Hi, we need an amplifier panel for bass tubes and karaoke boxes: a cabinet maker screws it over a cut-out, connects one 4 ohm woofer, and it's done. The same box gets used at home, in cars and on lorries. So it has to run from a wall cord at 100 to 220 V, or from 12 to 24 V DC through a 5.5 x 2.1 mm barrel plug. I want at least 25 W on mains or 24 V; 10 W will do on 12 V. People play from phono leads, a USB stick, a microSD card or FM radio, and sing over it through a 6.35 mm microphone plug with its own level. They also want volume, bass and treble, skip and pause, a remote control and an outlet for a small tweeter.

The cut-out is 100 x 60 mm and the whole thing must go straight in. What shows outside can be 155 x 95 mm at most, not counting a loose radio aerial, and there's 130 mm of depth, not counting the woofer leads. Try for 350 g, so that a boxed one ships as a cheap parcel. Air mustn't whistle out round it. The wall cord is the two-pin figure-eight type with no earth, so the test house wants 6 mm between mains copper and any metal you can touch or the audio side, and no loose wire may reach the mains parts. Expect 50 N on the cord's plug, 35 N on a USB stick and a 60 N thumb on the power switch. It's always dry, but the air round it can reach 50 °C.

We'll sell 50,000 a year, and it should cost us about $12 to make. We're an audio assembly shop: final assembly is by hand with ordinary hand tools, and the tooling budget only covers simple tools without moving cores.

## Design

## What the cut-out and the cords settle

- **Power.** 25 W into 4 ohms needs √(2 × 25 × 4) = 14.1 V peak. A 19 V rail leaves nearly 5 V for losses.
- **Space.** Everything behind the plate must pass 100 × 60 mm.
- **Insulation.** With no earth, distance and insulation must do all the protecting.
- **Forces.** Plugs push on soldered sockets, so the boards need a stiff path to the plate.

## Fitting the sockets and the power into a small hole

| Choice | Taken | Rejected, and why |
|---|---|---|
| Board direction | Boards run back from the plate | Parallel to it: the opening is 60 cm², and the main board alone needs 98 × 114 mm, or 112 cm² |
| Sockets | Three rows | One row: about 195 mm of housings. Two rows: some 98 mm in each, which leaves no gaps for plug grips and fingers |
| Mains supply | Switching flyback, 33 g transformer | 50 Hz transformer: over half a kilogram, against 350 g for everything |
| Power stage | Class D, about 3.7 W of heat | Class AB in a bridge: up to 2 × 19² / (π² × 4) = 18 W |
| Frame | Two aluminium bars | 2 mm steel angles: about 15 K/W from heat sink to plate, against 2 K/W |

The main board carries both supplies, the tone controls and the power stage. Volume, treble, bass, tweeter outlet, DC jack and mains inlet stand on its front edge. The player board is 30.4 mm above it, with phono, USB and buttons hanging beneath and the card socket on top. A small microphone board hangs from its own jack.

The rigid body is 98.1 mm wide and 56.3 mm high. It reaches 116 mm behind the plate.

## Two bars carry the boards

Each bracket is a 6 × 20.4 mm bar, 107 mm long. Two M3 screws through the plate enter its end, three hold the main board, and two 10 mm spacers carry the player board. One extrusion serves both sides, which suits the $12 aim.

The USB socket sits left of the middle, so a 35 N push on a stick puts 35 × 53.3 / 92 = 20.3 N on the left pair of spacers. Each stud then bears about 10.1 N × 10 mm = 101 N·mm. On a 2.39 mm thread core that is 75 MPa, while even soft C360 brass yields at about 125 MPa. The cord's 50 N spreads over four 1.4 mm inlet legs, about 8 MPa in shear.

## Keeping mains away from everything else

The mains parts fill the right side of the main board, and at the rear the transformer reaches just past its middle. A cover above and a tray below shut them off. The cover's vents are 1.4 mm wide, so the 2 mm woofer and rocker leads cannot enter. The 1.2 mm wires of the links between the boards could, and would bring mains to the sockets people touch. So the three wires of each link are tied together at most 13 mm from both ends. One that breaks off can stray 2 × 13 = 26 mm at most, and the nearest vent is 29 mm away. The 1.4 mm aerial is threaded through the player board: if it breaks off its pad, about 9 mm hangs free, 14 mm from a vent.

The switching transistor's heat sink stands 6.3 mm from the right bracket. The transformer's pin rows are 20 mm apart, but its ferrite core conducts and bridges that gap, so it is ordered wrapped in three layers of tape and tested at 3 kV.

The rocker switches the low-voltage rail. This keeps mains wiring off the plate, but the supply stays live while plugged in.

## Getting heat out of a closed tube

The finned sink has about 50 cm² of useful surface. At 10 W/m²K that is 20 K/W, or 74 K at 3.7 W. So its flat side is also screwed to the left bracket. From there 38 mm of 92 mm² aluminium leads to the plate: 0.038 / (200 × 92 × 10⁻⁶) = 2 K/W. I estimate 9 K/W in all, to be tested.

## A crowded plate and its seal

The plate is 140 × 85.5 mm, with six 4.2 mm holes outside the cut-out. Its narrowest webs, such as the one between rocker and USB socket, are about 1.55 mm. Piercing wants webs wider than the sheet is thick, so 1.5 mm is the limit.

That decides the material, unless a sample shows that less stiffness will do. Aluminium of equal stiffness would be 1.5 × ∛3 = 2.2 mm thick, too thick for these webs. Steel costs mass: about 9,000 mm² × 1.5 mm × 7.85 mg/mm³ = 106 g.

A 3 mm foam gasket covers the back. The cabinet screws squeeze its rim, and its openings grip most of the sockets. At the cut-out's corners it still overlaps the wood by 5.8 mm.

## Pieces and processes at 50,000 a year

| Piece | Material | Process | What it asks of the shape |
|---|---|---|---|
| Plate | Steel DC01, black paint | Progressive die, scale dots coined, deburred, painted | Rounded window corners, 0.35 mm play round most sockets |
| Gasket | Adhesive closed-cell foam | Steel-rule die | No thin strips between openings |
| Brackets | Aluminium 6063-T6 | One extrusion, sawn, drilled, tapped | Constant section |
| Heat sink | Aluminium 6063-T6 | Extruded, sawn, drilled, tapped | Even 1.6 mm fins, 5.3 mm gaps |
| Cover, tray | Flame-retardant polycarbonate | Injection moulded | 1.2 mm walls, 3° draft, vents formed along the mould's opening direction |
| Three boards | FR4, 1.6 mm | Etched, drilled, soldered | Holes to the sockets' leg patterns |

## Bought parts

Sockets, potentiometers, buttons, rocker, transformer and spacers are catalogue types or ordered to specification. One M3 × 6 screw with a locking patch serves in 17 places, blackened in the four that show. Small locking plugs join the boards, so nothing is soldered at final assembly. Two cable ties hold the wires of each link.

## Order of assembly

1. Solder the boards with their leads, tie the three wires of each link together close to both ends, and test.
2. Screw the brackets to the main board and the spacers into the brackets.
3. Paste the heat sink, then screw it to the left bracket and to the board.
4. Fit cover and tray with three screws from below.
5. Plug in the player board and screw it down loosely.
6. Ease the gasket over the sockets, push the microphone board's jack and control through it, and peel the liner.
7. Thread the aerial through the plate's grommet and fit the plate: four side screws, the phono screw and the jack's nut. Then tighten the player board.
8. Pass the rocker's plug (8 × 8.4 mm with its barb) through the 13.6 × 8.6 mm window. Snap the rocker in and connect the last plugs.
9. Test insulation and every input.

## Check against the brief

| Target | Verdict |
|---|---|
| 25 W on mains or 24 V | To be tested, on mains at both 100 and 220 V; 14.1 V peak needed, rail 19 V on mains and about 18 V on DC |
| 10 W on 12 V | To be tested; about 10.2 V peak after losses gives 10.2² / 8 = 13 W |
| Cars and lorries | Missed on lorries: a running 24 V lorry gives about 28 V, so the DC jack (24 V) needs a higher rating, and the converter must be rated for it too |
| Inputs, controls, remote | Sockets, aerial, control shafts, keys and infrared receiver are drawn; a handset isn't in the model yet and must be added |
| Cut-out 100 × 60 mm | Met: 98.1 × 56.3 mm |
| Outside 155 × 95 mm | Met: 140 × 85.5 mm, loose aerial apart |
| Depth 130 mm | Met: 116 mm, soft leads apart |
| 350 g | Missed: about 400 g |
| No whistling | To be tested |
| 6 mm from mains copper | To be tested; about 6.1 mm estimated at the closest place, so work out the tolerances before release |
| No loose wire at mains parts | Met: the 1.4 mm vents stop the 2 mm leads, and the ties let a broken 1.2 mm link wire stray 26 mm at most, with the nearest vent 29 mm away; the aerial's loose end has 9 mm against 14 mm |
| 50 N, 35 N and 60 N | To be tested as a whole; inlet legs and spacer studs are lightly stressed |
| 50 °C air | To be tested; power chip estimated at 50 + 3.7 × 9 = 83 °C, supply rectifier at 141 °C against 150 °C |
| $12 | Not costed, so the parts list must be priced; one bracket extrusion, a common screw, a steel plate and catalogue sockets serve it |
| Hand tools, no moving cores | Met: screws, snaps and plugs; cover and tray moulds open in a straight line |

The model still has the steel plate.

Weak spots that stay open:

- **Mass.** The steel plate and the mains enclosure cause the miss. An aluminium plate of the same 1.5 mm would save about 70 g but have a third of the stiffness. That leaves about 400 − 70 = 330 g, so it must replace the steel if a complete sample weighs under 350 g, still seals, and stands the plugs and the 60 N thumb.
- **USB supply.** A memory stick is fine, but a 500 mA load could see only about 4.6 V if the converter sits at its lower limit. A USB port for that load must give 4.75 V, so the converter's setting must rise.
- **Supply rectifier.** I estimate 126 °C under an unbroken full-power tone in 35 °C air, against a 150 °C limit. At 50 °C that becomes about 126 + 15 = 141 °C, too close for an estimate, so it needs more copper or a lower-loss type. Measure it first.
- **Supply regulation.** The voltage may hunt by some 50 mV at high load. This also needs measuring, and the feedback loop must be damped if it can be heard.

design.py (build123d, millimetres) builds the pieces and their assembly, and ends with product, the parts list, where each made piece names the folder of its shop programs. Its other words: bodies: what moves as one, the first standing still; joins: how the copies of a body hold; joints: a tree, each at 0 in the pose drawn; holds_by: the pair that keeps a setting, or hand, or load; cables: drawn only; order: each copy with the way it comes from, and how far; show: about six seconds of the product at work; stands: false if it is held, hung or bolted down; mounted: what a wall, door or bench holds; part_of: the larger machine; in_place: wound, tied or threaded where it sits; yearly: how many are made in a year; spec: the ratings, loads, sizes and flows of such a product. Part 1 of 2:

FILE: design.py
"""Oval plate amplifier for a bass tube: mains or 12-24 V, with media player and microphone input."""
from math import cos, radians, sin, tan

from build123d import *

# The plate's back face is y = 0 and its lower edge z = 0. Places on the plate are (x, z), on a board (x, y).

# Plate
PLATE_L, PLATE_H, PLATE_T, END_R = 140, 85.5, 1.5, 46
FIXING_D, FIXING_X, FIXING_Z, FIXING_END = 4.2, 35, 35.5, 63.5
FIXINGS = [(side * x, PLATE_H / 2 + z) for side in (-1, 1) for x, z in ((FIXING_END, 0), (FIXING_X, FIXING_Z), (FIXING_X, -FIXING_Z))]
SCREW_X, SCREW_ZS = 46, (25.6, 38.1)
SIDE_SCREWS = [(side * SCREW_X, z) for side in (-1, 1) for z in SCREW_ZS]
M3, M3_PITCH, M3_CLEAR, SCREW_L, HEAD_D, HEAD_H = 3, 0.5, 3.6, 6, 5.6, 2.4  # ISO 273 coarse holes, for setting the boards
TAP_DEPTH, DRILL_DEPTH = 6, 7  # blind M3 holes
PLAY, WINDOW_R, HOUSING_R = 0.35, 0.8, 0.5
SCALE_R, SCALE_STEP, SCALE_DOTS, DOT_D, TOP_DOT_D, DOT_SLOPE = 5, 22.5, 13, 0.8, 1.1, 30

# Gasket over the plate's back; the cabinet screws squeeze its rim round a cut-out of 100 x 60
GASKET_T, GASKET_INSET, GRIP, GASKET_PLAY = 3, 0.5, 0.3, 0.2

# Boards: the bottom row stands on the main board, the upper rows hang under their boards
BOARD_T, BOARD_W, BOARD_FRONT, BOARD_R = 1.6, 98, 2, 1
MAIN_BACK, PLAYER_BACK, MIC_BACK, MIC_BOARD_W = 116, 45, 35, 44
MAIN_TOP, PLAYER_Z, MIC_Z = 21, 51.4, 69
MAIN_Z, PLAYER_TOP = MAIN_TOP - BOARD_T, PLAYER_Z + BOARD_T
MAIN_YS, PLAYER_YS = (18, 60, 103), (13, 33)
MAIN_SCREWS, PLAYER_SCREWS = ([(side * SCREW_X, y) for side in (-1, 1) for y in ys] for ys in (MAIN_YS, PLAYER_YS))
SPACER_L, SPACER_AF, SPACER_STUD = 10, 5.5, 6
LEG_L, LEG_PLAY = 3, 0.2

# Brackets: one extrusion along both edges of the main board; the player board stands on them by four spacers
BRACKET_W, BRACKET_H, BRACKET_L, EXTRUSION_R = 6, PLAYER_Z - SPACER_L - MAIN_TOP, 107, 0.4
CHANNEL_Z, CHANNEL_H, WEB_T = sum(SCREW_ZS) / 2 - MAIN_TOP, 6.5, 1.4
BRACKET_X = SCREW_X - BRACKET_W / 2  # their inner faces

# Heat sink: its ridge is greased to the power chip, and its side to the left bracket, which leads the heat on to the plate
SINK_W, SINK_L, SINK_H, SINK_BASE, SINK_BOSS_H, SINK_SCREW_PITCH = 36, 24, 24, 5, 14, 29
SINK_ARCH, SINK_RIDGE_W, FINS, FIN_T = (23, 2.2), 5, 6, 1.6
SINK_AT = (SINK_W / 2 - BRACKET_X, 50)
SINK_SCREWS = [(SINK_AT[0] + side * SINK_SCREW_PITCH / 2, SINK_AT[1]) for side in (-1, 1)]
CHIP_AT, CHIP_H = (SINK_AT[0], 57), 1.2

# Flyback transformer, an RM10 core on an upright bobbin, and the heat sink of its switch
TRANSFORMER_AT, CORE, CORE_CORNER, CORE_LIFT, WINDING, PIN_RAIL, PIN_ROWS = (8, 90.5), (24, 24, 18.6), 5, 1, (21, 12.4), (4, 21, 4), 20
CORE_TAPE = 0.2  # three layers of polyester tape
SWITCH_SINK_AT, SWITCH_SINK, SWITCH_SINK_ARM, SWITCH_FINS, SWITCH_FIN_T = (28.7, 104.6), (16, 8, 28), 4, 5, 1.2

COVER_T, COVER_DRAFT, COVER_R, COVER_EDGE_R, COVER_PLAY, COVER_H, TRAY_H = 1.2, 3, 3.5, 1.6, 0.3, 33, 3.7
COVER_FRONT, COVER_NECK, COVER_LEFT, COVER_RIGHT = 11, (13, 66.5), -7, BRACKET_X - COVER_PLAY
COVER_PLAN = [(COVER_NECK[0], COVER_FRONT), (COVER_RIGHT, COVER_FRONT), (COVER_RIGHT, MAIN_BACK), (COVER_LEFT, MAIN_BACK),
              (COVER_LEFT, COVER_NECK[1]), COVER_NECK]
COVER_NOSE_H, COVER_SLOPE = 17.4, (17, 56)  # the roof lies low under the lamp and the receiver, and rises between these two y
EAR_D, EAR_REACH, EAR_H, EAR_PILOT_D, EAR_FRONT_Y, EAR_REAR_Y, COVER_SCREW = 6.2, 3.3, 8, 2.5, 20.5, 111, (2.9, 9.5)
EARS = [(COVER_NECK[0], EAR_FRONT_Y, -1), (COVER_LEFT, EAR_REAR_Y, -1), (COVER_RIGHT, EAR_REAR_Y, 1)]  # x of the wall, y, side
COVER_SCREWS = [(x + side * EAR_REACH, y) for x, y, side in EARS]
VENT_W, VENT_PITCH, VENT_SILL = 1.4, 3.5, 10  # narrower than the leads of woofer and rocker
VENTS = [(12, 36, 46, 11), (-8, 10, 91.5, 12), (15, 38, 91.5, 12)]  # from x, to x, middle y, count

# Plug-in leads: the header's size and its pitch; JST XH between the boards, JST VH for the rocker
LINK, LINK_PITCH, POWER, POWER_PITCH = (9.9, 5.8, 7), 2.5, (9.8, 9.7, 11), 3.96
HEADER_WALL, HEADER_FLOOR, PLUG_PROUD, PLUG_PLAY, PLUG_BARB = 0.8, 2, 3, 0.1, 0.4
LINK_AT, MIC_LINK_AT, POWER_AT = (-33, 33.5, MAIN_TOP), (-31, 39, PLAYER_TOP), (2.5, 52.2, MAIN_TOP)

# Controls and sockets; an AXIS is the height of the part's middle above its board
POT_XS, MIC_POT_X = (-36.5, -24.4, -13.3), 9.6  # volume, treble, bass; microphone
POT_AXIS, POT_FACE, POT_BODY, BUSH_D, BUSH_L, SHAFT_D, SHAFT_L = 6.5, 3.5, (9.5, 10, 11.3), 7, 5, 6, 15
SHAFTS = [*[(x, POT_FACE, MAIN_TOP + POT_AXIS) for x in POT_XS], (MIC_POT_X, POT_FACE, MIC_Z - POT_AXIS)]
KNURL_TEETH, KNURL_L, POINTER = 18, 8, (0.8, 4, 1.5)
POT_SWEEP, POT_SETTINGS = 300, (120, 140, 135, -140)  # clockwise from the top
TWEETER_X, TWEETER, TWEETER_PITCH, TWEETER_WALL = -2, (7.4, 7, 6.1), 2.5, 0.7  # XH wire-to-board header
DC_X, DC_AXIS, DC_BODY, DC_BORE, DC_DEPTH = 6.6, 6.5, (9, 14.5, 11), 6.3, 10  # for a 5.5 x 2.1 barrel plug
INLET_X, INLET_BODY, INLET_PITCH, INLET_DEPTH = 27.9, (22, 22, 15.5), 8.6, 16  # IEC 60320 C8
INLET_LOBE_D, INLET_WAIST, INLET_PIN_D, INLET_PIN_L, INLET_PIN_SEAT = 8.7, 3.8, 2.36, 14.5, 4
NOSE = -PLATE_T - 0.3  # the sockets' fronts stand just proud of the plate
ROCKER_AT, ROCKER_WINDOW, BEZEL, PADDLE, ROCKER_TILT = (-0.3, 38.2), (13.6, 8.6), (15.4, 10.6, 1.5), (10.4, 6.8), 12
ROCKER_BODY, BARB, ROCKER_TABS, ROCKER_TAB_L = (13.2, 8.2, 11), 0.8, (-2.5, 2.5), 5
PHONO_X, PHONO_AXIS, PHONO_PITCH, PHONO_SCREW_AXIS, PHONO_BODY = -29.2, 6.8, 14.3, 13.8, (25.7, 11, 12.5)
COLLAR_D, BARREL_D, BARREL_L, INSERT_D, PHONO_BORE = 10.5, 8.3, 9, 6.2, 3.2  # RCA
PHONO_SCREW = (2.9, 8, 7.5)  # thread, length, washer
PHONO_BOSS_D, PHONO_PILOT_D = 7, 2.3
USB_X, USB_AXIS, USB_WALL, USB_L, USB_WINDOW = -7.3, 3.6, 0.3, 14, (14.8, 7.5)
USB_MOUTH, USB_DEPTH, USB_TONGUE = (12.5, 5.1), 8.9, (11.1, 1.84)  # USB-A
CARD_X, CARD_BODY, CARD_SLOT, CARD_WINDOW = 7.7, (14, 15, 1.9), (11.3, 13.5, 1.1), (15, 2.7)  # microSD
IR_JACK_X, IR_JACK_AXIS, IR_JACK_FACE, IR_JACK_D, IR_JACK_BORE, IR_JACK_BODY = 17.9, 2.7, 0.5, 5, 3.6, (6, 14, 5.4)  # for a 3.5 mm plug
BUTTON_X, BUTTON_PITCH, BUTTON_AXIS, BUTTON_HOLE_D = 34.1, 8.25, 4, 5
BUTTON_XS = [BUTTON_X + k * BUTTON_PITCH for k in (-1, 0, 1)]
BUTTON_FACE, BUTTON_BODY, STEM_D, STEM_L, STEM_GUIDE, BUTTON_TRAVEL = 2, (7.4, 6, 7), 3.7, 6, 3, 0.25
BUTTON_FRAME_PITCH, BUTTON_FRAME_Y, BUTTON_FRAME_D = 7, 7.1, 1.1  # the frame legs of neighbouring switches share a slot
BUTTON_SLOTS = [(BUTTON_X + side * BUTTON_PITCH / 2, BUTTON_FRAME_Y) for side in (-1, 1)]
BUTTON_SLOT = (BUTTON_PITCH - BUTTON_FRAME_PITCH + BUTTON_FRAME_D + LEG_PLAY, BUTTON_FRAME_D + LEG_PLAY)
STEMS = [(x, BUTTON_FACE + STEM_GUIDE, PLAYER_Z - BUTTON_AXIS) for x in BUTTON_XS]
LAMP_AT, LAMP_D, LAMP_L, LAMP_BACK = (26.1, 40.3), 3, 5.3, 3
LAMP_POST_D, LAMP_POST_L = 5, 10  # a spacer on its leads, which bears a finger's push
EYE_AT, EYE_WINDOW, EYE_FACE, EYE_BACK, EYE_W, LENS_D = (BUTTON_X, 40.9), (4.6, 4.9), 1, 4, 6, 3.6
EYE_HOLDER = (7.6, 4, 9.5)  # a block on its leads, likewise
LEAD_PITCH, LEAD_Y = 2.54, 13  # where the leads of lamp and receiver turn up to their board
MIC_X, MIC_THREAD, MIC_NOSE, MIC_BORE, MIC_RING_D, MIC_BODY = -11, 12, 6, 6.4, 9.5, (16, 26.5, 13.5)  # for a 6.35 mm plug
NUT_AF, NUT_H, NUT_FLANGE_D = 14.5, 4, 16.5
AERIAL_AT, AERIAL_HOLE_D, AERIAL_D = (20.2, 56.9), 2.6, 1.4
GROMMET_D, GROMMET_BORE, GROMMET_FLANGE_D = 2.9, 1.3, 4.5  # hole and wire squeeze its wall by a quarter
TIE_AT, TIE_LEAN, TIE_D, TIE_BITE = (68.5, 2, 62.5), 30, 1.1, 0.3

# Legs of the soldered parts, with those that only anchor them: name, x, y, diameter, and the length of a flat one
# The patterns are those of the Alps RK09L, the series-A USB receptacle and the 6 x 6 angled tact switch
LEGS = {
    "pot": [("1", -2.5, 8.5, 0.8), ("2", 0, 8.5, 0.8), ("3", 2.5, 8.5, 0.8), ("4", -4.75, 12.6, 0.9, 1.6), ("4", 4.75, 12.6, 0.9, 1.6)],
    "tweeter": [("1", -TWEETER_PITCH / 2, 5.2, 0.8), ("2", TWEETER_PITCH / 2, 5.2, 0.8)],
    "dc": [("1", 0, 12, 1.4), ("2", 0, 6, 1.4), ("", 4.7, 9, 1.4)],
    "inlet": [("1", INLET_PITCH / 2, 18.5, 1.4), ("2", -INLET_PITCH / 2, 18.5, 1.4), ("", -9, 5, 1.4), ("", 9, 5, 1.4)],
    "transformer": [(str(n), PIN_ROWS / 2 * (1 if n < 7 else -1), y, 1) for n, y in ((1, -9), (3, -1.8), (5, 5.4), (6, 9), (7, 9), (10, -1.8), (12, -9))],
    "switch sink": [("1", -7, 1, 1), ("1", 7, 1, 1)],
    "link": [(str(k + 2), k * LINK_PITCH, 0, 0.8) for k in (-1, 0, 1)],
    "power": [("1", POWER_PITCH / 2, 0, 1.5), ("2", -POWER_PITCH / 2, 0, 1.5)],
    "phono": [("1", 0, 4.5, 1.4), ("2", PHONO_PITCH / 2, 9.5, 1.4), ("3", -PHONO_PITCH / 2, 9.5, 1.4)],
    "usb": [("1", -3.5, 11.2, 0.75), ("2", -1, 11.2, 0.75), ("3", 1, 11.2, 0.75), ("4", 3.5, 11.2, 0.75), ("5", -6.57, 8.5, 2.1), ("5", 6.57, 8.5, 2.1)],
    "ir jack": [("S", 2, 4, 0.8), ("R", -2, 7, 0.8), ("T", 2, 10, 0.8)],
    "button": [("1", -2.25, 4.6, 0.8), ("2", 2.25, 4.6, 0.8), *[("", side * BUTTON_FRAME_PITCH / 2, BUTTON_FRAME_Y, BUTTON_FRAME_D) for side in (-1, 1)]],
    "lamp": [("1", -LEAD_PITCH / 2, LEAD_Y, 0.6), ("2", LEAD_PITCH / 2, LEAD_Y, 0.6)],
    "receiver": [("1", -LEAD_PITCH, LEAD_Y, 0.6), ("2", 0, LEAD_Y, 0.6), ("3", LEAD_PITCH, LEAD_Y, 0.6)],
    "mic jack": [("S", -6, 6, 1.2), ("S", 6, 6, 1.2), ("TN", 6, 19, 1.2), ("T", -6, 19, 1.2)],
}

# Where wires are soldered in
LINK_PADS = [(x, 31) for x in (-36, -33, -30)]  # sound, ground, 5 V: the player board's lead, which plugs into the main board
MIC_LINK_PADS = [(x, 32) for x in (-11, -8, -5)]  # the same: the microphone board's lead, which plugs into the player board
LINK_WIRE_D, LINK_WIRE_PITCH, LINK_TIE_W, LINK_TIE_T = 1.2, 1.3, 2.5, 1  # both leads are tied close to their ends, the wires side by side
AERIAL_PAD, AERIAL_RELIEF, RELIEF_D = (AERIAL_AT[0], 21.5), (AERIAL_AT[0], 16.5), 2  # the aerial is threaded through the board to grip it
WOOFER_PADS = [(CHIP_AT[0] + side * 6, 92) for side in (-1, 1)]
WOOFER_RELIEFS, WOOFER_RELIEF_D = [(x, y + 6) for x, y in WOOFER_PADS], 2.5  # and so are the woofer leads
WOOFER_END_XS, WOOFER_END_Y, SLEEVE_T = (-22, -10), 150, 0.8

# The aerial's hank: the wire passes through the tie between one run and the next
AERIAL_RUNS = [
    [(24.5, -7, 58.5), (34.5, -9, 61.5), (46, -9, 65), (55, -7.5, 66), (63, -4.5, 64.5)],
    [(76.5, -2, 57.5), (81.5, -3, 53.5), (83.5, -3, 49.5), (82, -2, 45), (77.5, 0, 43), (73, 2.5, 46), (68.5, 4, 52), (68.5, 3, 58.5)],
    [(62, 2.5, 71.5), (57, 2.5, 81.5), (51, 2.5, 88.5), (43.5, 2.5, 92.5), (39, 3, 90.5), (37, 4, 85), (44, 4, 73), (62, 4.2, 67)],
    [(75, 1, 56), (83, 1.5, 51), (87, 2, 46.5), (86, 2.5, 42.5), (80, 3.5, 43), (74.5, 5, 42), (68, 6, 45), (65.5, 6, 51), (68, 5, 58.5)],
    [(60.5, 4, 72.5), (55, 4, 83), (48.5, 4, 88.5), (43, 4.5, 90), (38.5, 5, 87.5), (38, 5.5, 82), (46, 5.5, 72), (60, 5.5, 65)],
    [(73, -1, 54.5), (78.5, -4.5, 48.5), (82, -4.5, 42.5), (80.5, -3.5, 40.5), (77.5, -2, 42), (73.5, 0.5, 46.5), (71, 3.5, 54)],
    [(62, 5.5, 71), (58, 5.5, 81.5), (53.5, 5.5, 88), (47.5, 6, 90), (43, 6.5, 89), (40.5, 7, 84), (47, 7, 73), (60, 7, 66)],
    [(70, 6, 57), (75, 5, 54.5), (85, 4, 52)],
]

BEHIND = (Align.CENTER, Align.MIN, Align.MIN)  # a box that stands on its board and runs back from its face
UP, DOWN, FOOT = (Align.CENTER, Align.CENTER, Align.MIN), (Align.CENTER, Align.CENTER, Align.MAX), (Align.CENTER, Align.MIN)


def facing(y, z=0):
    """A sketch plane parallel to the plate; it extrudes toward the user."""
    return Plane((0, y, z), x_dir=(1, 0, 0), z_dir=(0, -1, 0))


def standing(x, y=0):
    return Location((x, y, MAIN_TOP))


def hanging(x, z=PLAYER_Z):
    return Location((x, 0, z), (0, 180, 0))


# Each board's soldered pieces: reference, legs, place
MAIN_PARTS = {"RV1": ("pot", standing(POT_XS[0])), "RV2": ("pot", standing(POT_XS[1])), "RV3": ("pot", standing(POT_XS[2])),
              "J1": ("inlet", standing(INLET_X)), "J2": ("dc", standing(DC_X)), "J3": ("tweeter", standing(TWEETER_X)),
              "J5": ("link", Pos(LINK_AT)), "J6": ("power", Pos(POWER_AT)),
              "T1": ("transformer", standing(*TRANSFORMER_AT)), "HS1": ("switch sink", standing(*SWITCH_SINK_AT))}
PLAYER_PARTS = {"J1": ("phono", hanging(PHONO_X)), "J2": ("usb", hanging(USB_X)), "J3": ("ir jack", hanging(IR_JACK_X)),
                "SW1": ("button", hanging(BUTTON_XS[0])), "SW2": ("button", hanging(BUTTON_XS[1])), "SW3": ("button", hanging(BUTTON_XS[2])),
                "D1": ("lamp", hanging(LAMP_AT[0])), "U3": ("receiver", hanging(EYE_AT[0])), "J6": ("link", Pos(MIC_LINK_AT))}
MIC_PARTS = {"J1": ("mic jack", hanging(MIC_X, MIC_Z)), "RV1": ("pot", hanging(MIC_POT_X, MIC_Z))}


def leg_holes(kind, place):
    """Name, x, y, width and length of the holes that a placed part needs in its board."""
    return [(name, *tuple((place * Pos(x, y)).position)[:2], size[0] + LEG_PLAY, size[-1] + LEG_PLAY) for name, x, y, *size in LEGS[kind]]


def add_legs(kind, top=0):
    for _, x, y, d, *_ in LEGS[kind]:
        with Locations((x, y, top)):
            Cylinder(d / 2, top + LEG_L, align=DOWN)


def window(x, z, w, h, r=WINDOW_R):
    """Corners (x, z, radius) of a rectangle, anticlockwise from the lower left."""
    return [(x + i * w / 2, z + k * h / 2, r) for i, k in ((-1, -1), (1, -1), (1, 1), (-1, 1))]


def socket_windows(play):
    """A window for the inlet, and a stepped one that tweeter socket and DC jack share."""
    inlet, tweeter, dc = (window(x, MAIN_TOP + h / 2, w + 2 * play, h + 2 * play)
                          for x, (w, _, h) in ((INLET_X, INLET_BODY), (TWEETER_X, TWEETER), (DC_X, DC_BODY)))
    return inlet, [tweeter[0], *dc[1:], (dc[0][0], tweeter[3][1], WINDOW_R), tweeter[3]]


def rounded(corners):
    """The face inside corners (x, y, radius)."""
    with BuildSketch(mode=Mode.PRIVATE) as outline:
        Polygon(*[corner[:2] for corner in corners], align=None)
        for x, y, r in corners:
            if r:
                fillet(outline.vertices().sort_by_distance((x, y, 0))[0], r)
    return outline.sketch


def plate_holes():
    """x, z and diameter of the round holes, without the fixing holes."""
    return [*[(x, z, M3_CLEAR) for x, z in SIDE_SCREWS],
            *[(x, MAIN_TOP + POT_AXIS, BUSH_D + 2 * PLAY) for x in POT_XS],
            *[(PHONO_X + side * PHONO_PITCH / 2, PLAYER_Z - PHONO_AXIS, COLLAR_D + 2 * PLAY) for side in (-1, 1)],
            *[(x, PLAYER_Z - BUTTON_AXIS, BUTTON_HOLE_D) for x in BUTTON_XS],
            (PHONO_X, PLAYER_Z - PHONO_SCREW_AXIS, M3_CLEAR),
            (IR_JACK_X, PLAYER_Z - IR_JACK_AXIS, IR_JACK_D + 2 * PLAY),
            (MIC_X, MIC_Z - POT_AXIS, MIC_THREAD + 2 * PLAY),
            (MIC_POT_X, MIC_Z - POT_AXIS, BUSH_D + 2 * PLAY),
            (*LAMP_AT, LAMP_D + 2 * PLAY),
            (*AERIAL_AT, AERIAL_HOLE_D)]


def plate_windows():
    eye = window(*EYE_AT, *EYE_WINDOW)
    return [[(x, z, EYE_WINDOW[0] / 2 - 0.1) for x, z, _ in eye[:2]] + eye[2:],
            *socket_windows(PLAY),
            window(*ROCKER_AT, *ROCKER_WINDOW),
            window(USB_X, PLAYER_Z - USB_AXIS, *USB_WINDOW),
            window(CARD_X, PLAYER_TOP + CARD_BODY[2] / 2, *CARD_WINDOW)]


def gasket_holes():
    """x, z and diameter; the buttons' stems run free, and their switches seal on the foam's face."""
    return [*[(x, z, FIXING_D + 2 * PLAY) for x, z in FIXINGS],
            *[(x, z, BUSH_D - 2 * GRIP) for x, _, z in SHAFTS],
            *[(x, z, STEM_D + 2 * PLAY) for x, _, z in STEMS],
            (*LAMP_AT, LAMP_D - GRIP),
            (*AERIAL_AT, GROMMET_FLANGE_D - 2 * GRIP)]

def gasket_windows():
    """The foam grips what passes through the plate, and clears what is clamped to it."""
    def around(x, z, w, h, play=GASKET_PLAY):
        return window(x, z, w + 2 * play, h + 2 * play, HOUSING_R)

    left, right = (around(side * SCREW_X, MAIN_TOP + BRACKET_H / 2, BRACKET_W, BRACKET_H) for side in (-1, 1))
    phono_h = PHONO_SCREW_AXIS + PHONO_BOSS_D / 2
    phono = around(PHONO_X, PLAYER_Z - phono_h / 2, PHONO_BODY[0], phono_h)
    return [[*left[:2], (left[1][0], phono[0][1], HOUSING_R), *phono[1:], (phono[0][0], left[3][1], HOUSING_R), left[3]], right,
            around(MIC_X, MIC_Z - MIC_BODY[2] / 2, *MIC_BODY[::2]),
            window(*ROCKER_AT, *ROCKER_WINDOW),
            around(*EYE_AT, EYE_W, EYE_W, -GRIP),
            *socket_windows(-GRIP),
            around(USB_X, PLAYER_Z - USB_AXIS, *USB_MOUTH, USB_WALL),
            around(IR_JACK_X, PLAYER_Z - IR_JACK_AXIS, *IR_JACK_BODY[::2], -GRIP),
            window(CARD_X, PLAYER_TOP + CARD_BODY[2] / 2, CARD_BODY[0] - 2 * GRIP, GASKET_T / 2, HOUSING_R)]


def openings(holes, windows):
    with BuildSketch(mode=Mode.PRIVATE) as cut:
        for x, z, d in holes:
            with Locations((x, z)):
                Circle(d / 2)
        for corners in windows:
            add(rounded(corners))
    return cut.sketch


def oval(inset=0):
    """The plate's outline: two arcs that meet the straight edges at a corner."""
    with BuildSketch(mode=Mode.PRIVATE) as outline:
        with Locations((0, PLATE_H / 2)):
            SlotOverall(PLATE_L - 2 * inset, 2 * (END_R - inset))
            Rectangle(PLATE_L, PLATE_H - 2 * inset, mode=Mode.INTERSECT)
    return outline.sketch


def scale_dots():
    """The cones that are coined into the plate's face, round the three lower shafts."""
    with BuildPart() as dots:
        for k in range(-(SCALE_DOTS // 2), SCALE_DOTS // 2 + 1):
            r, angle = (DOT_D if k else TOP_DOT_D) / 2, radians(k * SCALE_STEP)
            with Locations(*[(x + SCALE_R * sin(angle), MAIN_TOP + POT_AXIS + SCALE_R * cos(angle), PLATE_T) for x in POT_XS]):
                Cone(0, r, r * tan(radians(DOT_SLOPE)), align=DOWN)
    return dots.part


def cover_block(height, inset=0):
    """The outside of the cover or the tray, or with an inset the room in it."""
    with BuildPart() as block:
        with BuildSketch():
            add(rounded([(x, y, COVER_R) for x, y in COVER_PLAN]))
            offset(amount=-inset)
        extrude(amount=height - inset, taper=COVER_DRAFT)
        with BuildSketch(Plane.YZ):
            Polygon((0, COVER_NOSE_H - inset), (COVER_SLOPE[0], COVER_NOSE_H - inset), (COVER_SLOPE[1], COVER_H - inset), (0, COVER_H), align=None)
        extrude(amount=BOARD_W, both=True, mode=Mode.SUBTRACT)
        roof = block.faces().filter_by(lambda face: face.normal_at().Z > 0.5)
        fillet(roof.edges(), COVER_EDGE_R - inset)
    return block.part


def cover_room():
    """The room in the cover, open at the front where it straddles the inlet."""
    with BuildPart() as room:
        with BuildSketch():
            with Locations((INLET_X, COVER_FRONT)):
                Rectangle(INLET_BODY[0] + 2 * (COVER_PLAY + INLET_BODY[2] * tan(radians(COVER_DRAFT))), 2 * COVER_R)
        extrude(amount=INLET_BODY[2] + COVER_PLAY, taper=COVER_DRAFT)
        add(cover_block(COVER_H, COVER_T))
    return room.part


def cover_ears(height, hole_d):
    with BuildPart() as ears:
        for x, y, side in EARS:
            with BuildSketch():
                with Locations((x + side * EAR_REACH / 2, y)):
                    SlotCenterToCenter(EAR_REACH, EAR_D)
            extrude(amount=height, taper=1)
        with Locations(*COVER_SCREWS):
            Hole(hole_d / 2)
    return ears.part


# ---- Made pieces

def make_plate():
    """Lies face up, its y along the product's z."""
    with BuildPart() as plate:
        with BuildSketch():
            add(oval())
            with Locations(*FIXINGS):
                Circle(FIXING_D / 2, mode=Mode.SUBTRACT)
            add(openings(plate_holes(), plate_windows()), mode=Mode.SUBTRACT)
        extrude(amount=PLATE_T)
        add(scale_dots(), mode=Mode.SUBTRACT)
    return plate.part


def make_gasket():
    with BuildPart() as gasket:
        with BuildSketch():
            add(oval(GASKET_INSET))
            add(openings(gasket_holes(), gasket_windows()), mode=Mode.SUBTRACT)
        extrude(amount=GASKET_T)
    return gasket.part


def make_right_bracket():
    """A bar with a channel along its outer side, into which the boards' holes are tapped through; x = 0 is the line of its screws."""
    with BuildPart() as bracket:
        with BuildSketch(facing(0)) as section:
            Rectangle(BRACKET_W, BRACKET_H, align=FOOT)
            with Locations((WEB_T, CHANNEL_Z)):
                Rectangle(BRACKET_W, CHANNEL_H, mode=Mode.SUBTRACT)
            fillet(section.vertices(), EXTRUSION_R)
        extrude(amount=-BRACKET_L)
        with Locations(*[facing(0, z - MAIN_TOP) for z in SCREW_ZS]):
            CounterBoreHole((M3 - M3_PITCH) / 2, M3 / 2, TAP_DEPTH, DRILL_DEPTH)
        for ys, way in ((MAIN_YS, DOWN), (PLAYER_YS, UP)):
            with Locations(*[(0, y, CHANNEL_Z) for y in ys]):
                Cylinder(M3 / 2, BRACKET_H, align=way, mode=Mode.SUBTRACT)
    return bracket.part


def make_left_bracket():
    with BuildPart() as bracket:
        add(make_right_bracket().mirror(Plane.YZ))
        with Locations(Location((0, SINK_AT[1], CHANNEL_Z), (0, 90, 0))):
            Hole(M3_CLEAR / 2)
    return bracket.part


def make_heat_sink():
    """An extrusion on two feet, with a ridge between them that comes down to the chip."""
    pitch = (SINK_W - FIN_T) / (FINS - 1)
    with BuildPart() as sink:
        with BuildSketch(facing(0)) as section:
            Rectangle(SINK_W, SINK_BASE, align=FOOT)
            with GridLocations(pitch, 0, FINS, 1):
                Rectangle(FIN_T, SINK_H, align=FOOT)
            with Locations((-SINK_W / 2, 0)):
                Rectangle(pitch + FIN_T, SINK_BOSS_H, align=Align.MIN)
            Rectangle(*SINK_ARCH, align=FOOT, mode=Mode.SUBTRACT)
            with Locations((0, CHIP_H)):
                Rectangle(SINK_RIDGE_W, SINK_ARCH[1], align=FOOT)
            fillet(section.vertices().filter_by_position(Axis.Y, SINK_BASE, SINK_H), FIN_T / 2 - 0.1)
        extrude(amount=SINK_L / 2, both=True)
        with GridLocations(SINK_SCREW_PITCH, 0, 2, 1), Locations(Rot(X=180)):
            CounterBoreHole((M3 - M3_PITCH) / 2, M3 / 2, TAP_DEPTH, DRILL_DEPTH)
        with Locations(Location((-SINK_W / 2, 0, CHANNEL_Z), (0, -90, 0))):
            Hole(M3 / 2, pitch + FIN_T)
    return sink.part


def make_mains_cover():
    with BuildPart() as cover:
        add(cover_block(COVER_H))
        add(cover_ears(EAR_H, EAR_PILOT_D))
        add(cover_room(), mode=Mode.SUBTRACT)
        with BuildSketch(Plane.XY.offset(COVER_H)):
            for x0, x1, y, count in VENTS:
                with Locations(((x0 + x1) / 2, y)), GridLocations(0, VENT_PITCH, 1, count):
                    Rectangle(x1 - x0, VENT_W)
        extrude(amount=VENT_SILL - COVER_H, taper=0.5, mode=Mode.SUBTRACT)
    return cover.part


def make_mains_tray():
    """Its rim lies on z = 0, against the main board's underside."""
    with BuildPart() as tray:
        add(cover_block(TRAY_H))
        add(cover_ears(COVER_T, M3_CLEAR))
        add(cover_block(TRAY_H, COVER_T), mode=Mode.SUBTRACT)
        mirror(about=Plane.XY, mode=Mode.REPLACE)
    return tray.part


def bare_board(width, back, screws, parts):
    with BuildPart() as board:
        with BuildSketch():
            with Locations((0, (BOARD_FRONT + back) / 2)):
                RectangleRounded(width, back - BOARD_FRONT, BOARD_R)
            holes = [hole[1:] for kind, place in parts.values() for hole in leg_holes(kind, place)]
            for x, y, w, length in holes + [(x, y, M3_CLEAR, M3_CLEAR) for x, y in screws]:
                with Locations((x, y)):
                    SlotOverall(length, w, rotation=90, mode=Mode.SUBTRACT) if length > w else Circle(w / 2, mode=Mode.SUBTRACT)
        extrude(amount=BOARD_T)
    return board.part


def make_main_board():
    with BuildPart() as board:
        add(bare_board(BOARD_W, MAIN_BACK, MAIN_SCREWS + SINK_SCREWS + COVER_SCREWS, MAIN_PARTS))
        with Locations(*WOOFER_RELIEFS):
            Hole(WOOFER_RELIEF_D / 2)
    return board.part


def make_player_board():
    with BuildPart() as board:
        add(bare_board(BOARD_W, PLAYER_BACK, PLAYER_SCREWS, PLAYER_PARTS))
        with Locations(AERIAL_RELIEF):
            Hole(RELIEF_D / 2)
        with BuildSketch(), Locations(*BUTTON_SLOTS):
            SlotOverall(*BUTTON_SLOT)
        extrude(amount=BOARD_T, mode=Mode.SUBTRACT)
    return board.part


def make_mic_board():
    """It hangs on its jack, and the bush of its control keeps it from turning."""
    return bare_board(MIC_BOARD_W, MIC_BACK, [], MIC_PARTS)


# ---- Bought pieces; those on boards have their origin on the board's face, in the plane of the plate's back
# Their legs, tabs and leads are drawn round and in one with the housing, and their spring contacts are left out

def make_pot():
    with BuildPart() as pot:
        with Locations((0, POT_FACE)):
            Box(*POT_BODY, align=BEHIND)
        with BuildSketch(facing(POT_FACE, POT_AXIS)):
            Circle(BUSH_D / 2)
            Circle(SHAFT_D / 2 + 0.05, mode=Mode.SUBTRACT)
        extrude(amount=BUSH_L)
        add_legs("pot")
    return pot.part


def make_pot_shaft():
    """The pointer slot runs toward +y."""
    with BuildPart() as shaft:
        Cylinder(SHAFT_D / 2, SHAFT_L, align=UP)
        chamfer(shaft.edges().sort_by(Axis.Z)[-1], 0.4)
        with BuildSketch(Plane.XY.offset(SHAFT_L)):
            with PolarLocations(SHAFT_D / 2, KNURL_TEETH, start_angle=90):
                Rectangle(0.5, 0.5, rotation=45)
        extrude(amount=-KNURL_L, mode=Mode.SUBTRACT)
        with Locations((0, (SHAFT_D - POINTER[1]) / 2, SHAFT_L)):
            Box(*POINTER, align=DOWN, mode=Mode.SUBTRACT)
    return shaft.part


def make_tweeter_socket():
    # Its pins are drawn in one with the housing
    w, depth, h = TWEETER
    with BuildPart() as socket:
        with Locations((0, NOSE)):
            Box(*TWEETER, align=BEHIND)
        fillet(socket.edges().filter_by(Axis.Y), HOUSING_R)
        with BuildSketch(facing(NOSE, h / 2)):
            Rectangle(w - 2 * TWEETER_WALL, h - 2 * TWEETER_WALL)
        extrude(amount=1.5 - depth, mode=Mode.SUBTRACT)
        with Locations((0, NOSE, h - TWEETER_WALL / 2)):  # the top wall is thinner between its corners
            Box(w - 2 * TWEETER_WALL, depth - 1.5, TWEETER_WALL, align=BEHIND, mode=Mode.SUBTRACT)
        with BuildSketch(facing(NOSE + depth, h / 2)):
            with GridLocations(TWEETER_PITCH, 0, 2, 1):
                Rectangle(0.64, 0.64)
        extrude(amount=depth - 1)
        add_legs("tweeter")
    return socket.part


def make_dc_jack():
    with BuildPart() as jack:
        with Locations((0, NOSE)):
            Box(*DC_BODY, align=BEHIND)
        fillet(jack.edges().filter_by(Axis.Y), HOUSING_R)
        with Locations(facing(NOSE, DC_AXIS)):
            Hole(DC_BORE / 2, DC_DEPTH)
        with BuildSketch(facing(NOSE, DC_AXIS - DC_BORE / 2)):  # the notch for the sleeve's contact
            Rectangle(2, 1)
        extrude(amount=-DC_DEPTH, mode=Mode.SUBTRACT)
        add_legs("dc", 2)
    return jack.part


def contact_pin(d, length):
    with BuildPart() as pin:
        Cylinder(d / 2, length, align=UP)
        fillet(pin.edges().sort_by(Axis.Z)[-1], 0.45 * d)
    return pin.part


def make_dc_pin():
    return contact_pin(2, DC_DEPTH - 1)


def make_inlet():
    with BuildPart() as inlet:
        with Locations((0, NOSE)):
            Box(*INLET_BODY, align=BEHIND)
        fillet(inlet.edges().filter_by(Axis.Y), HOUSING_R)
        with BuildSketch(facing(NOSE, INLET_BODY[2] / 2)) as mouth:
            SlotCenterToCenter(INLET_PITCH, INLET_LOBE_D)
            with PolarLocations(INLET_WAIST / 2, 2, start_angle=90):  # two ribs make the figure eight
                Polygon((0, 0.5), (0, -0.5), (3, -1.8), (3, 1.8), align=None, mode=Mode.SUBTRACT)
            fillet(mouth.vertices().filter_by_position(Axis.X, -2, 2), 0.6)
        extrude(amount=-INLET_DEPTH, mode=Mode.SUBTRACT)
        with Locations(facing(NOSE + INLET_DEPTH, INLET_BODY[2] / 2)), GridLocations(INLET_PITCH, 0, 2, 1):
            Hole(INLET_PIN_D / 2, INLET_PIN_SEAT)
        add_legs("inlet")
    return inlet.part


def make_inlet_pin():
    return contact_pin(INLET_PIN_D, INLET_PIN_SEAT + INLET_PIN_L)


def make_transformer():
    """Ferrite conducts, and the core spans the isolation gap: tape wraps it all round, underside too."""
    with BuildPart() as transformer:
        with BuildSketch(Plane.XY.offset(CORE_LIFT - CORE_TAPE)) as core:
            Rectangle(*CORE[:2])
            chamfer(core.vertices(), CORE_CORNER)
            offset(amount=CORE_TAPE, kind=Kind.INTERSECTION)
        extrude(amount=CORE[2] + 2 * CORE_TAPE)
        with Locations((0, 0, CORE_LIFT + CORE[2] / 2)):
            Box(CORE[0] + 2 * CORE_TAPE, CORE[1] - 2 * CORE_CORNER, WINDING[1], mode=Mode.SUBTRACT)
            Cylinder(WINDING[0] / 2, WINDING[1])
        with GridLocations(PIN_ROWS, 0, 2, 1):
            Box(*PIN_RAIL, align=UP)
        add_legs("transformer")
    return transformer.part


def make_switch_heat_sink():
    """The switch's tab lies against y = 0, between the two arms."""
    # Its spring clip is left out
    w, depth, h = SWITCH_SINK
    with BuildPart() as sink:
        with BuildSketch():
            Rectangle(w, 2, align=FOOT)
            with GridLocations((w - SWITCH_FIN_T) / (SWITCH_FINS - 1), 0, SWITCH_FINS, 1):
                Rectangle(SWITCH_FIN_T, depth, align=FOOT)
            with GridLocations(w - SWITCH_FIN_T, 0, 2, 1):
                Rectangle(SWITCH_FIN_T, 2 * SWITCH_SINK_ARM)
        extrude(amount=h)
        add_legs("switch sink")
    return sink.part


def header(size, kind):
    """A shrouded header; its plug's barb catches in the window."""
    w, depth, h = size
    with BuildPart() as shroud:
        Box(*size, align=UP)
        with Locations((0, 0, HEADER_FLOOR)):
            Box(w - 2 * HEADER_WALL, depth - 2 * HEADER_WALL, h, align=UP, mode=Mode.SUBTRACT)
            Box(w / 2, depth, h / 2, align=BEHIND, mode=Mode.SUBTRACT)
        add_legs(kind)
    return shroud.part


def plug(size):
    w, depth, h = size
    side = depth / 2 - HEADER_WALL - PLUG_PLAY
    with BuildPart() as housing:
        with Locations((0, 0, HEADER_FLOOR)):
            Box(w - 2 * (HEADER_WALL + PLUG_PLAY), 2 * side, h - HEADER_FLOOR + PLUG_PROUD, align=UP)
        with BuildSketch(Plane.YZ), Locations((side, HEADER_FLOOR + h / 2)):
            Polygon((0, 0), (0, -2), (PLUG_PLAY + PLUG_BARB, 0), align=None)
        extrude(amount=w / 5, both=True)
    return housing.part


def make_link_header():
    return header(LINK, "link")


def make_link_plug():
    return plug(LINK)


def make_rocker_header():
    return header(POWER, "power")


def make_rocker_plug():
    return plug(POWER)


def make_rocker_frame():
    """Its bezel lies on z = 0; two barbs catch behind the plate."""
    # The barbs are stepped spring wings that take up the plate's thickness; they are drawn solid
    w, h, depth = ROCKER_BODY
    with BuildPart() as frame:
        Box(*BEZEL, align=UP)
        chamfer(frame.edges().group_by(Axis.Z)[-1], 1)
        with BuildSketch():
            RectangleRounded(w, h, HOUSING_R)
        extrude(amount=-depth)
        with BuildSketch(Plane.XZ):
            Polygon((-w / 2, -8), (w / 2, -8), (w / 2 + BARB, -PLATE_T), (-w / 2 - BARB, -PLATE_T), align=None)
        extrude(amount=2, both=True)
        with Locations(*[(x, 0, -depth) for x in ROCKER_TABS]):
            Box(0.6, 3.6, ROCKER_TAB_L, align=DOWN)
        Box(PADDLE[0] + 0.3, PADDLE[1] + 0.3, 8, mode=Mode.SUBTRACT)
        Cylinder(0.8, h, rotation=(90, 0, 0))
    return frame.part


def make_rocker():
    with BuildPart() as rocker:
        with BuildSketch(Plane.XZ):
            Circle(PADDLE[0] / 2)
            with Locations((0, 1)):
                Rectangle(PADDLE[0], 5, mode=Mode.INTERSECT)
            with Locations((0, 14.7)):
                Circle(12, mode=Mode.SUBTRACT)
            Circle(0.85, mode=Mode.SUBTRACT)
        extrude(amount=PADDLE[1] / 2, both=True)
    return rocker.part


def make_phono_block():
    with BuildPart() as block:
        Box(*PHONO_BODY, align=BEHIND)
        fillet(block.edges().filter_by(Axis.Y).group_by(Axis.Z)[-1], PHONO_BODY[2] - PHONO_AXIS)
        with BuildSketch(facing(0, PHONO_AXIS)):
            with GridLocations(PHONO_PITCH, 0, 2, 1):
                Circle(COLLAR_D / 2)
        extrude(amount=-NOSE)
        with BuildSketch(facing(0, PHONO_SCREW_AXIS)):
            Circle(PHONO_BOSS_D / 2)
            Circle(PHONO_PILOT_D / 2, mode=Mode.SUBTRACT)
        extrude(amount=-PHONO_BODY[1])
        add_legs("phono")
    return block.part


def sleeve(outer, inner, length):
    with BuildPart() as tube:
        Cylinder(outer / 2, length, align=UP)
        Hole(inner / 2)
        fillet(tube.edges().group_by(Axis.Z)[-1], 0.3)
    return tube.part

def make_phono_barrel():
    return sleeve(BARREL_D, INSERT_D, BARREL_L)


def make_phono_insert():
    return sleeve(INSERT_D, PHONO_BORE, BARREL_L - 0.2)


def make_usb_socket():
    w, h = USB_MOUTH
    with BuildPart() as socket:
        with BuildSketch(facing(NOSE, USB_AXIS)):
            RectangleRounded(w + 2 * USB_WALL, h + 2 * USB_WALL, 0.6)
        extrude(amount=-USB_L)
        with BuildSketch(facing(NOSE, USB_AXIS)):  # four lead-in lips
            Rectangle(w - 1, h + 1.7)
            Rectangle(w + 1.7, h - 1)
        extrude(amount=-USB_WALL)
        with Locations((0, NOSE + USB_L - 5)):
            Box(w + 2 * USB_WALL, 5, USB_AXIS, align=BEHIND)
        with BuildSketch(facing(NOSE, USB_AXIS)):
            RectangleRounded(w, h, 0.3)
        extrude(amount=-USB_DEPTH, mode=Mode.SUBTRACT)
        add_legs("usb")
    return socket.part


def make_usb_tongue():
    with BuildPart() as tongue:
        with BuildSketch(facing(NOSE + USB_DEPTH, USB_AXIS + 0.1)):
            Rectangle(*USB_TONGUE, align=(Align.CENTER, Align.MIN))
            with Locations(*[(x, 0) for _, x, _, _ in LEGS["usb"][:4]]):  # the contacts' grooves
                Rectangle(1, 0.5, mode=Mode.SUBTRACT)
        extrude(amount=USB_DEPTH - 0.4)
    return tongue.part


def make_card_socket():
    with BuildPart() as socket:
        with Locations((0, -PLATE_T)):
            Box(*CARD_BODY, align=BEHIND)
        with Locations((0, -PLATE_T, (CARD_BODY[2] - CARD_SLOT[2]) / 2)):
            Box(*CARD_SLOT, align=BEHIND, mode=Mode.SUBTRACT)
    return socket.part


def make_ir_jack():
    with BuildPart() as jack:
        with Locations((0, IR_JACK_FACE)):
            Box(*IR_JACK_BODY, align=BEHIND)
        with BuildSketch(facing(IR_JACK_FACE, IR_JACK_AXIS)):
            Circle(IR_JACK_D / 2)
        extrude(amount=IR_JACK_FACE - NOSE)
        with Locations(facing(NOSE, IR_JACK_AXIS)):
            Hole(IR_JACK_BORE / 2, IR_JACK_BODY[1] + 0.5)
        add_legs("ir jack")
    return jack.part


def make_button_switch():
    with BuildPart() as switch:
        with Locations((0, BUTTON_FACE)):
            Box(*BUTTON_BODY, align=BEHIND)
        with Locations(facing(BUTTON_FACE, BUTTON_AXIS)):
            Hole(STEM_D / 2 + 0.05, STEM_GUIDE + BUTTON_TRAVEL)
        add_legs("button")
    return switch.part


def make_button():
    with BuildPart() as stem:
        Cylinder(STEM_D / 2, STEM_GUIDE + STEM_L, align=UP)
        fillet(stem.edges().sort_by(Axis.Z)[-1], 0.3)
    return stem.part


def make_lamp():
    axis = PLAYER_Z - LAMP_AT[1]
    with BuildPart() as lamp:
        with BuildSketch(facing(LAMP_BACK, axis)):
            Circle(LAMP_D / 2)
        extrude(amount=LAMP_L)
        fillet(lamp.edges().sort_by(Axis.Y)[0], LAMP_D / 2 - 0.1)
        with BuildSketch(facing(LAMP_BACK, axis)):
            Circle(LAMP_D / 2 + 0.4)
        extrude(amount=1)
        with BuildSketch(facing(LAMP_BACK, axis)):
            with GridLocations(LEAD_PITCH, 0, 2, 1):
                Rectangle(0.5, 0.5)
        extrude(amount=LAMP_BACK - LEAD_Y)
        with Locations((0, LEAD_Y)):
            Cylinder(LAMP_POST_D / 2, LAMP_POST_L, align=UP)
        add_legs("lamp", axis + 0.3)
    return lamp.part


def make_ir_receiver():
    axis = PLAYER_Z - EYE_AT[1]
    with BuildPart() as receiver:
        with BuildSketch(facing(EYE_BACK, axis)):
            RectangleRounded(EYE_W, EYE_W, 0.5)
        extrude(amount=EYE_BACK - EYE_FACE)
        with Locations((0, EYE_FACE, axis)):
            Sphere(LENS_D / 2)
        with BuildSketch(facing(EYE_BACK, axis - 2)):
            with GridLocations(LEAD_PITCH, 0, 3, 1):
                Rectangle(0.5, 0.5)
        extrude(amount=EYE_BACK - LEAD_Y)
        with Locations((0, LEAD_Y)):
            Box(*EYE_HOLDER, align=UP)
        add_legs("receiver")
    return receiver.part


def make_mic_jack():
    with BuildPart() as jack:
        Box(*MIC_BODY, align=BEHIND)
        with BuildSketch(facing(0, POT_AXIS)):
            Circle(MIC_THREAD / 2)
        extrude(amount=MIC_NOSE)
        with Locations(facing(-MIC_NOSE, POT_AXIS)):
            CounterBoreHole(MIC_BORE / 2, MIC_RING_D / 2, MIC_NOSE, MIC_NOSE + MIC_BODY[1] - 1)
        add_legs("mic jack")
    return jack.part


def make_mic_ring():
    return sleeve(MIC_RING_D, MIC_BORE, MIC_NOSE + 0.3)


def make_jack_nut():
    with BuildPart() as nut:
        with BuildSketch():
            RegularPolygon(NUT_AF / 2, 6, major_radius=False)
        extrude(amount=NUT_H)
        fillet(nut.edges().filter_by(Axis.Z), 2)
        Cylinder(NUT_FLANGE_D / 2, 1.2, align=UP)
        Hole(MIC_THREAD / 2)
    return nut.part


def cross_screw(d, length, flange_d=0):
    with BuildPart() as screw:
        Cylinder(HEAD_D / 2, HEAD_H, align=UP)
        fillet(screw.edges().sort_by(Axis.Z)[-1], 1.3)
        if flange_d:
            Cylinder(flange_d / 2, 0.6, align=UP)
        Cylinder(d / 2, length, align=DOWN)
        chamfer(screw.edges().sort_by(Axis.Z)[0], 0.35)
        with BuildSketch(Plane.XZ, Plane.YZ):
            Polygon((-0.5, 0.7), (0.5, 0.7), (1.7, HEAD_H), (-1.7, HEAD_H), align=None)
        extrude(amount=0.4, both=True, mode=Mode.SUBTRACT)
    return screw.part


def make_screw():
    return cross_screw(M3, SCREW_L)


def make_phono_screw():
    return cross_screw(*PHONO_SCREW)


def make_cover_screw():
    return cross_screw(*COVER_SCREW)


def make_spacer():
    with BuildPart() as spacer:
        with BuildSketch():
            RegularPolygon(SPACER_AF / 2, 6, major_radius=False)
        extrude(amount=SPACER_L)
        Cylinder(M3 / 2, SPACER_STUD, align=DOWN)
        with Locations((0, 0, SPACER_L)):
            Hole(M3 / 2, TAP_DEPTH)
    return spacer.part


def make_aerial_grommet():
    with BuildPart() as grommet:
        Cylinder(GROMMET_D / 2, PLATE_T, align=UP)
        Cylinder(GROMMET_FLANGE_D / 2, 1, align=DOWN)
        Hole(GROMMET_BORE / 2)
    return grommet.part


def make_woofer_terminal():
    # Push-on receptacle for the woofer's 4.8 x 0.5 tab
    with BuildPart() as terminal:
        Box(3, 7, 2.4, align=BEHIND)
        with BuildSketch(facing(7, 1)):
            SlotOverall(5.8, 2)
            Rectangle(4.9, 0.5, mode=Mode.SUBTRACT)
        extrude(amount=-6.5)
    return terminal.part


def make_terminal_sleeve():
    with BuildPart() as housing:
        with Locations((0, -1.5, -SLEEVE_T)):
            Box(5.8 + 2 * SLEEVE_T, 17, 2.4 + 2 * SLEEVE_T, align=BEHIND)
        with Locations((0, -1.5)):
            Box(5.8, 17, 2.4, align=BEHIND, mode=Mode.SUBTRACT)
    return housing.part


def at(x, y, z, turn=0):
    """Points a piece's z at the user, turned clockwise."""
    return Location((x, y, z), (90, 0, -turn))


TIE = Location(TIE_AT, (0, 90 + TIE_LEAN, 0))
# The links' ties: z runs along the wires, and x from each wire to the next
LINK_TIES = [Plane((-29, 24, 46.4), x_dir=(15, 12, 0), z_dir=(12, -15, -8.4)).location,
             Plane((-30, 27, 38), x_dir=(17.5, 12, 0), z_dir=(-12, 17.5, -3)).location]
MIC_LINK_TIES = [Plane((-15.5, 34, 64), x_dir=(0, 0, -1), z_dir=(-16, 6, 0)).location,
                 Plane((-24, 38, 68), x_dir=(0, 0, -1), z_dir=(-31, 10, 0)).location]


def make_tie():
    """Two turns of a twist tie round a bundle two wires wide and four deep."""
    # Its twisted ends are left off
    with BuildPart() as tie:
        with BuildSketch(Plane.XY.offset(-0.45 * TIE_D), Plane.XY.offset(0.45 * TIE_D), mode=Mode.PRIVATE) as turns:
            SlotOverall(4 * AERIAL_D + TIE_D, 2 * AERIAL_D + TIE_D - TIE_BITE, rotation=90)
        for path in turns.sketch.wires():
            with BuildSketch(Plane(path @ 0, z_dir=path % 0)):
                Circle(TIE_D / 2)
            sweep(path=path)
    return tie.part


def make_link_tie():
    """A cable tie round three wires side by side; it bites them slightly."""
    # Its head is left off
    length, height = 3 * LINK_WIRE_PITCH, LINK_WIRE_D - 0.1
    with BuildPart() as band:
        with BuildSketch():
            SlotOverall(length + 2 * LINK_TIE_T, height + 2 * LINK_TIE_T)
            SlotOverall(length, height, mode=Mode.SUBTRACT)
        extrude(amount=LINK_TIE_W / 2, both=True)
    return band.part


PHONOS = [at(PHONO_X + side * PHONO_PITCH / 2, NOSE, PLAYER_Z - PHONO_AXIS) for side in (-1, 1)]
ROCKER_PIVOT = (ROCKER_AT[0], -PLATE_T, ROCKER_AT[1])

if __name__ == "__main__":
    screw, pot, shaft, insert = make_screw(), make_pot(), make_pot_shaft(), make_phono_insert()
    assembly = Compound(children=[
        at(0, 0, 0) * make_plate(),  # Plate-1
        at(0, GASKET_T, 0) * make_gasket(),  # Gasket-1
        at(AERIAL_AT[0], 0, AERIAL_AT[1]) * make_aerial_grommet(),  # Aerial grommet-1
        standing(-SCREW_X) * make_left_bracket(),  # Left bracket-1
        standing(SCREW_X) * make_right_bracket(),  # Right bracket-1
        Pos(Z=MAIN_Z) * make_main_board(),  # Main board-1
        Pos(Z=PLAYER_Z) * make_player_board(),  # Player board-1
        Pos(Z=MIC_Z) * make_mic_board(),  # Mic board-1
        standing(*SINK_AT) * make_heat_sink(),  # Heat sink-1
        Pos(Z=MAIN_TOP) * make_mains_cover(),  # Mains cover-1
        Pos(Z=MAIN_Z) * make_mains_tray(),  # Mains tray-1
        standing(*TRANSFORMER_AT) * make_transformer(),  # Transformer-1
        standing(*SWITCH_SINK_AT) * make_switch_heat_sink(),  # Switch heat sink-1
        *[Pos(place) * make_link_header() for place in (LINK_AT, MIC_LINK_AT)],  # Link header
        *[Pos(place) * make_link_plug() for place in (LINK_AT, MIC_LINK_AT)],  # Link plug
        Pos(POWER_AT) * make_rocker_header(),  # Rocker header-1
        Pos(POWER_AT) * make_rocker_plug(),  # Rocker plug-1
        *[standing(x) * pot for x in POT_XS],  # Pot
        hanging(MIC_POT_X, MIC_Z) * pot,  # Pot-4
        *[at(*place, turn) * shaft for place, turn in zip(SHAFTS, POT_SETTINGS)],  # Pot shaft
        standing(TWEETER_X) * make_tweeter_socket(),  # Tweeter socket-1
        standing(DC_X) * make_dc_jack(),  # DC jack-1
        at(DC_X, NOSE + DC_DEPTH, MAIN_TOP + DC_AXIS) * make_dc_pin(),  # DC pin-1
        standing(INLET_X) * make_inlet(),  # Inlet-1
        *[at(INLET_X + side * INLET_PITCH / 2, NOSE + INLET_DEPTH + INLET_PIN_SEAT, MAIN_TOP + INLET_BODY[2] / 2) * make_inlet_pin() for side in (-1, 1)],  # Inlet pin
        at(*ROCKER_PIVOT) * make_rocker_frame(),  # Rocker frame-1
        at(*ROCKER_PIVOT) * Rot(Y=-ROCKER_TILT) * make_rocker(),  # Rocker-1
        hanging(PHONO_X) * make_phono_block(),  # Phono block-1
        *[place * make_phono_barrel() for place in PHONOS],  # Phono barrel
        PHONOS[0] * insert,  # White insert-1
        PHONOS[1] * insert,  # Red insert-1
        hanging(USB_X) * make_usb_socket(),  # USB socket-1
        hanging(USB_X) * make_usb_tongue(),  # USB tongue-1
        Pos(CARD_X, 0, PLAYER_TOP) * make_card_socket(),  # Card socket-1
        hanging(IR_JACK_X) * make_ir_jack(),  # IR jack-1
        *[hanging(x) * make_button_switch() for x in BUTTON_XS],  # Button switch
        *[at(*place) * make_button() for place in STEMS],  # Button
        hanging(LAMP_AT[0]) * make_lamp(),  # Lamp-1
        hanging(EYE_AT[0]) * make_ir_receiver(),  # IR receiver-1
        hanging(MIC_X, MIC_Z) * make_mic_jack(),  # Mic jack-1
        at(MIC_X, 0, MIC_Z - POT_AXIS) * make_mic_ring(),  # Mic ring-1
        at(MIC_X, -PLATE_T, MIC_Z - POT_AXIS) * make_jack_nut(),  # Jack nut-1
        *[Pos(x, y, PLAYER_Z - SPACER_L) * make_spacer() for x, y in PLAYER_SCREWS],  # Spacer
        *[at(x, -PLATE_T, z, 45) * screw for x, z in SIDE_SCREWS],  # Plate screw
        at(PHONO_X, -PLATE_T, PLAYER_Z - PHONO_SCREW_AXIS) * make_phono_screw(),  # Phono screw-1
        *[Location((x, y, MAIN_Z), (180, 0, 0)) * screw for x, y in SINK_SCREWS + MAIN_SCREWS],  # Board screw
        *[Pos(x, y, PLAYER_TOP) * screw for x, y in PLAYER_SCREWS],  # Board screw
        Location((-BRACKET_X - WEB_T, SINK_AT[1], MAIN_TOP + CHANNEL_Z), (0, -90, 0)) * screw,  # Board screw-13
        *[Location((x, y, MAIN_Z - COVER_T), (180, 0, 0)) * make_cover_screw() for x, y in COVER_SCREWS],  # Cover screw
        *[Pos(x, WOOFER_END_Y, SLEEVE_T) * make_woofer_terminal() for x in WOOFER_END_XS],  # Woofer terminal
        *[Pos(x, WOOFER_END_Y, SLEEVE_T) * make_terminal_sleeve() for x in WOOFER_END_XS],  # Terminal sleeve
        TIE * make_tie(),  # Tie-1
        *[place * make_link_tie() for place in LINK_TIES + MIC_LINK_TIES],  # Link tie
    ])
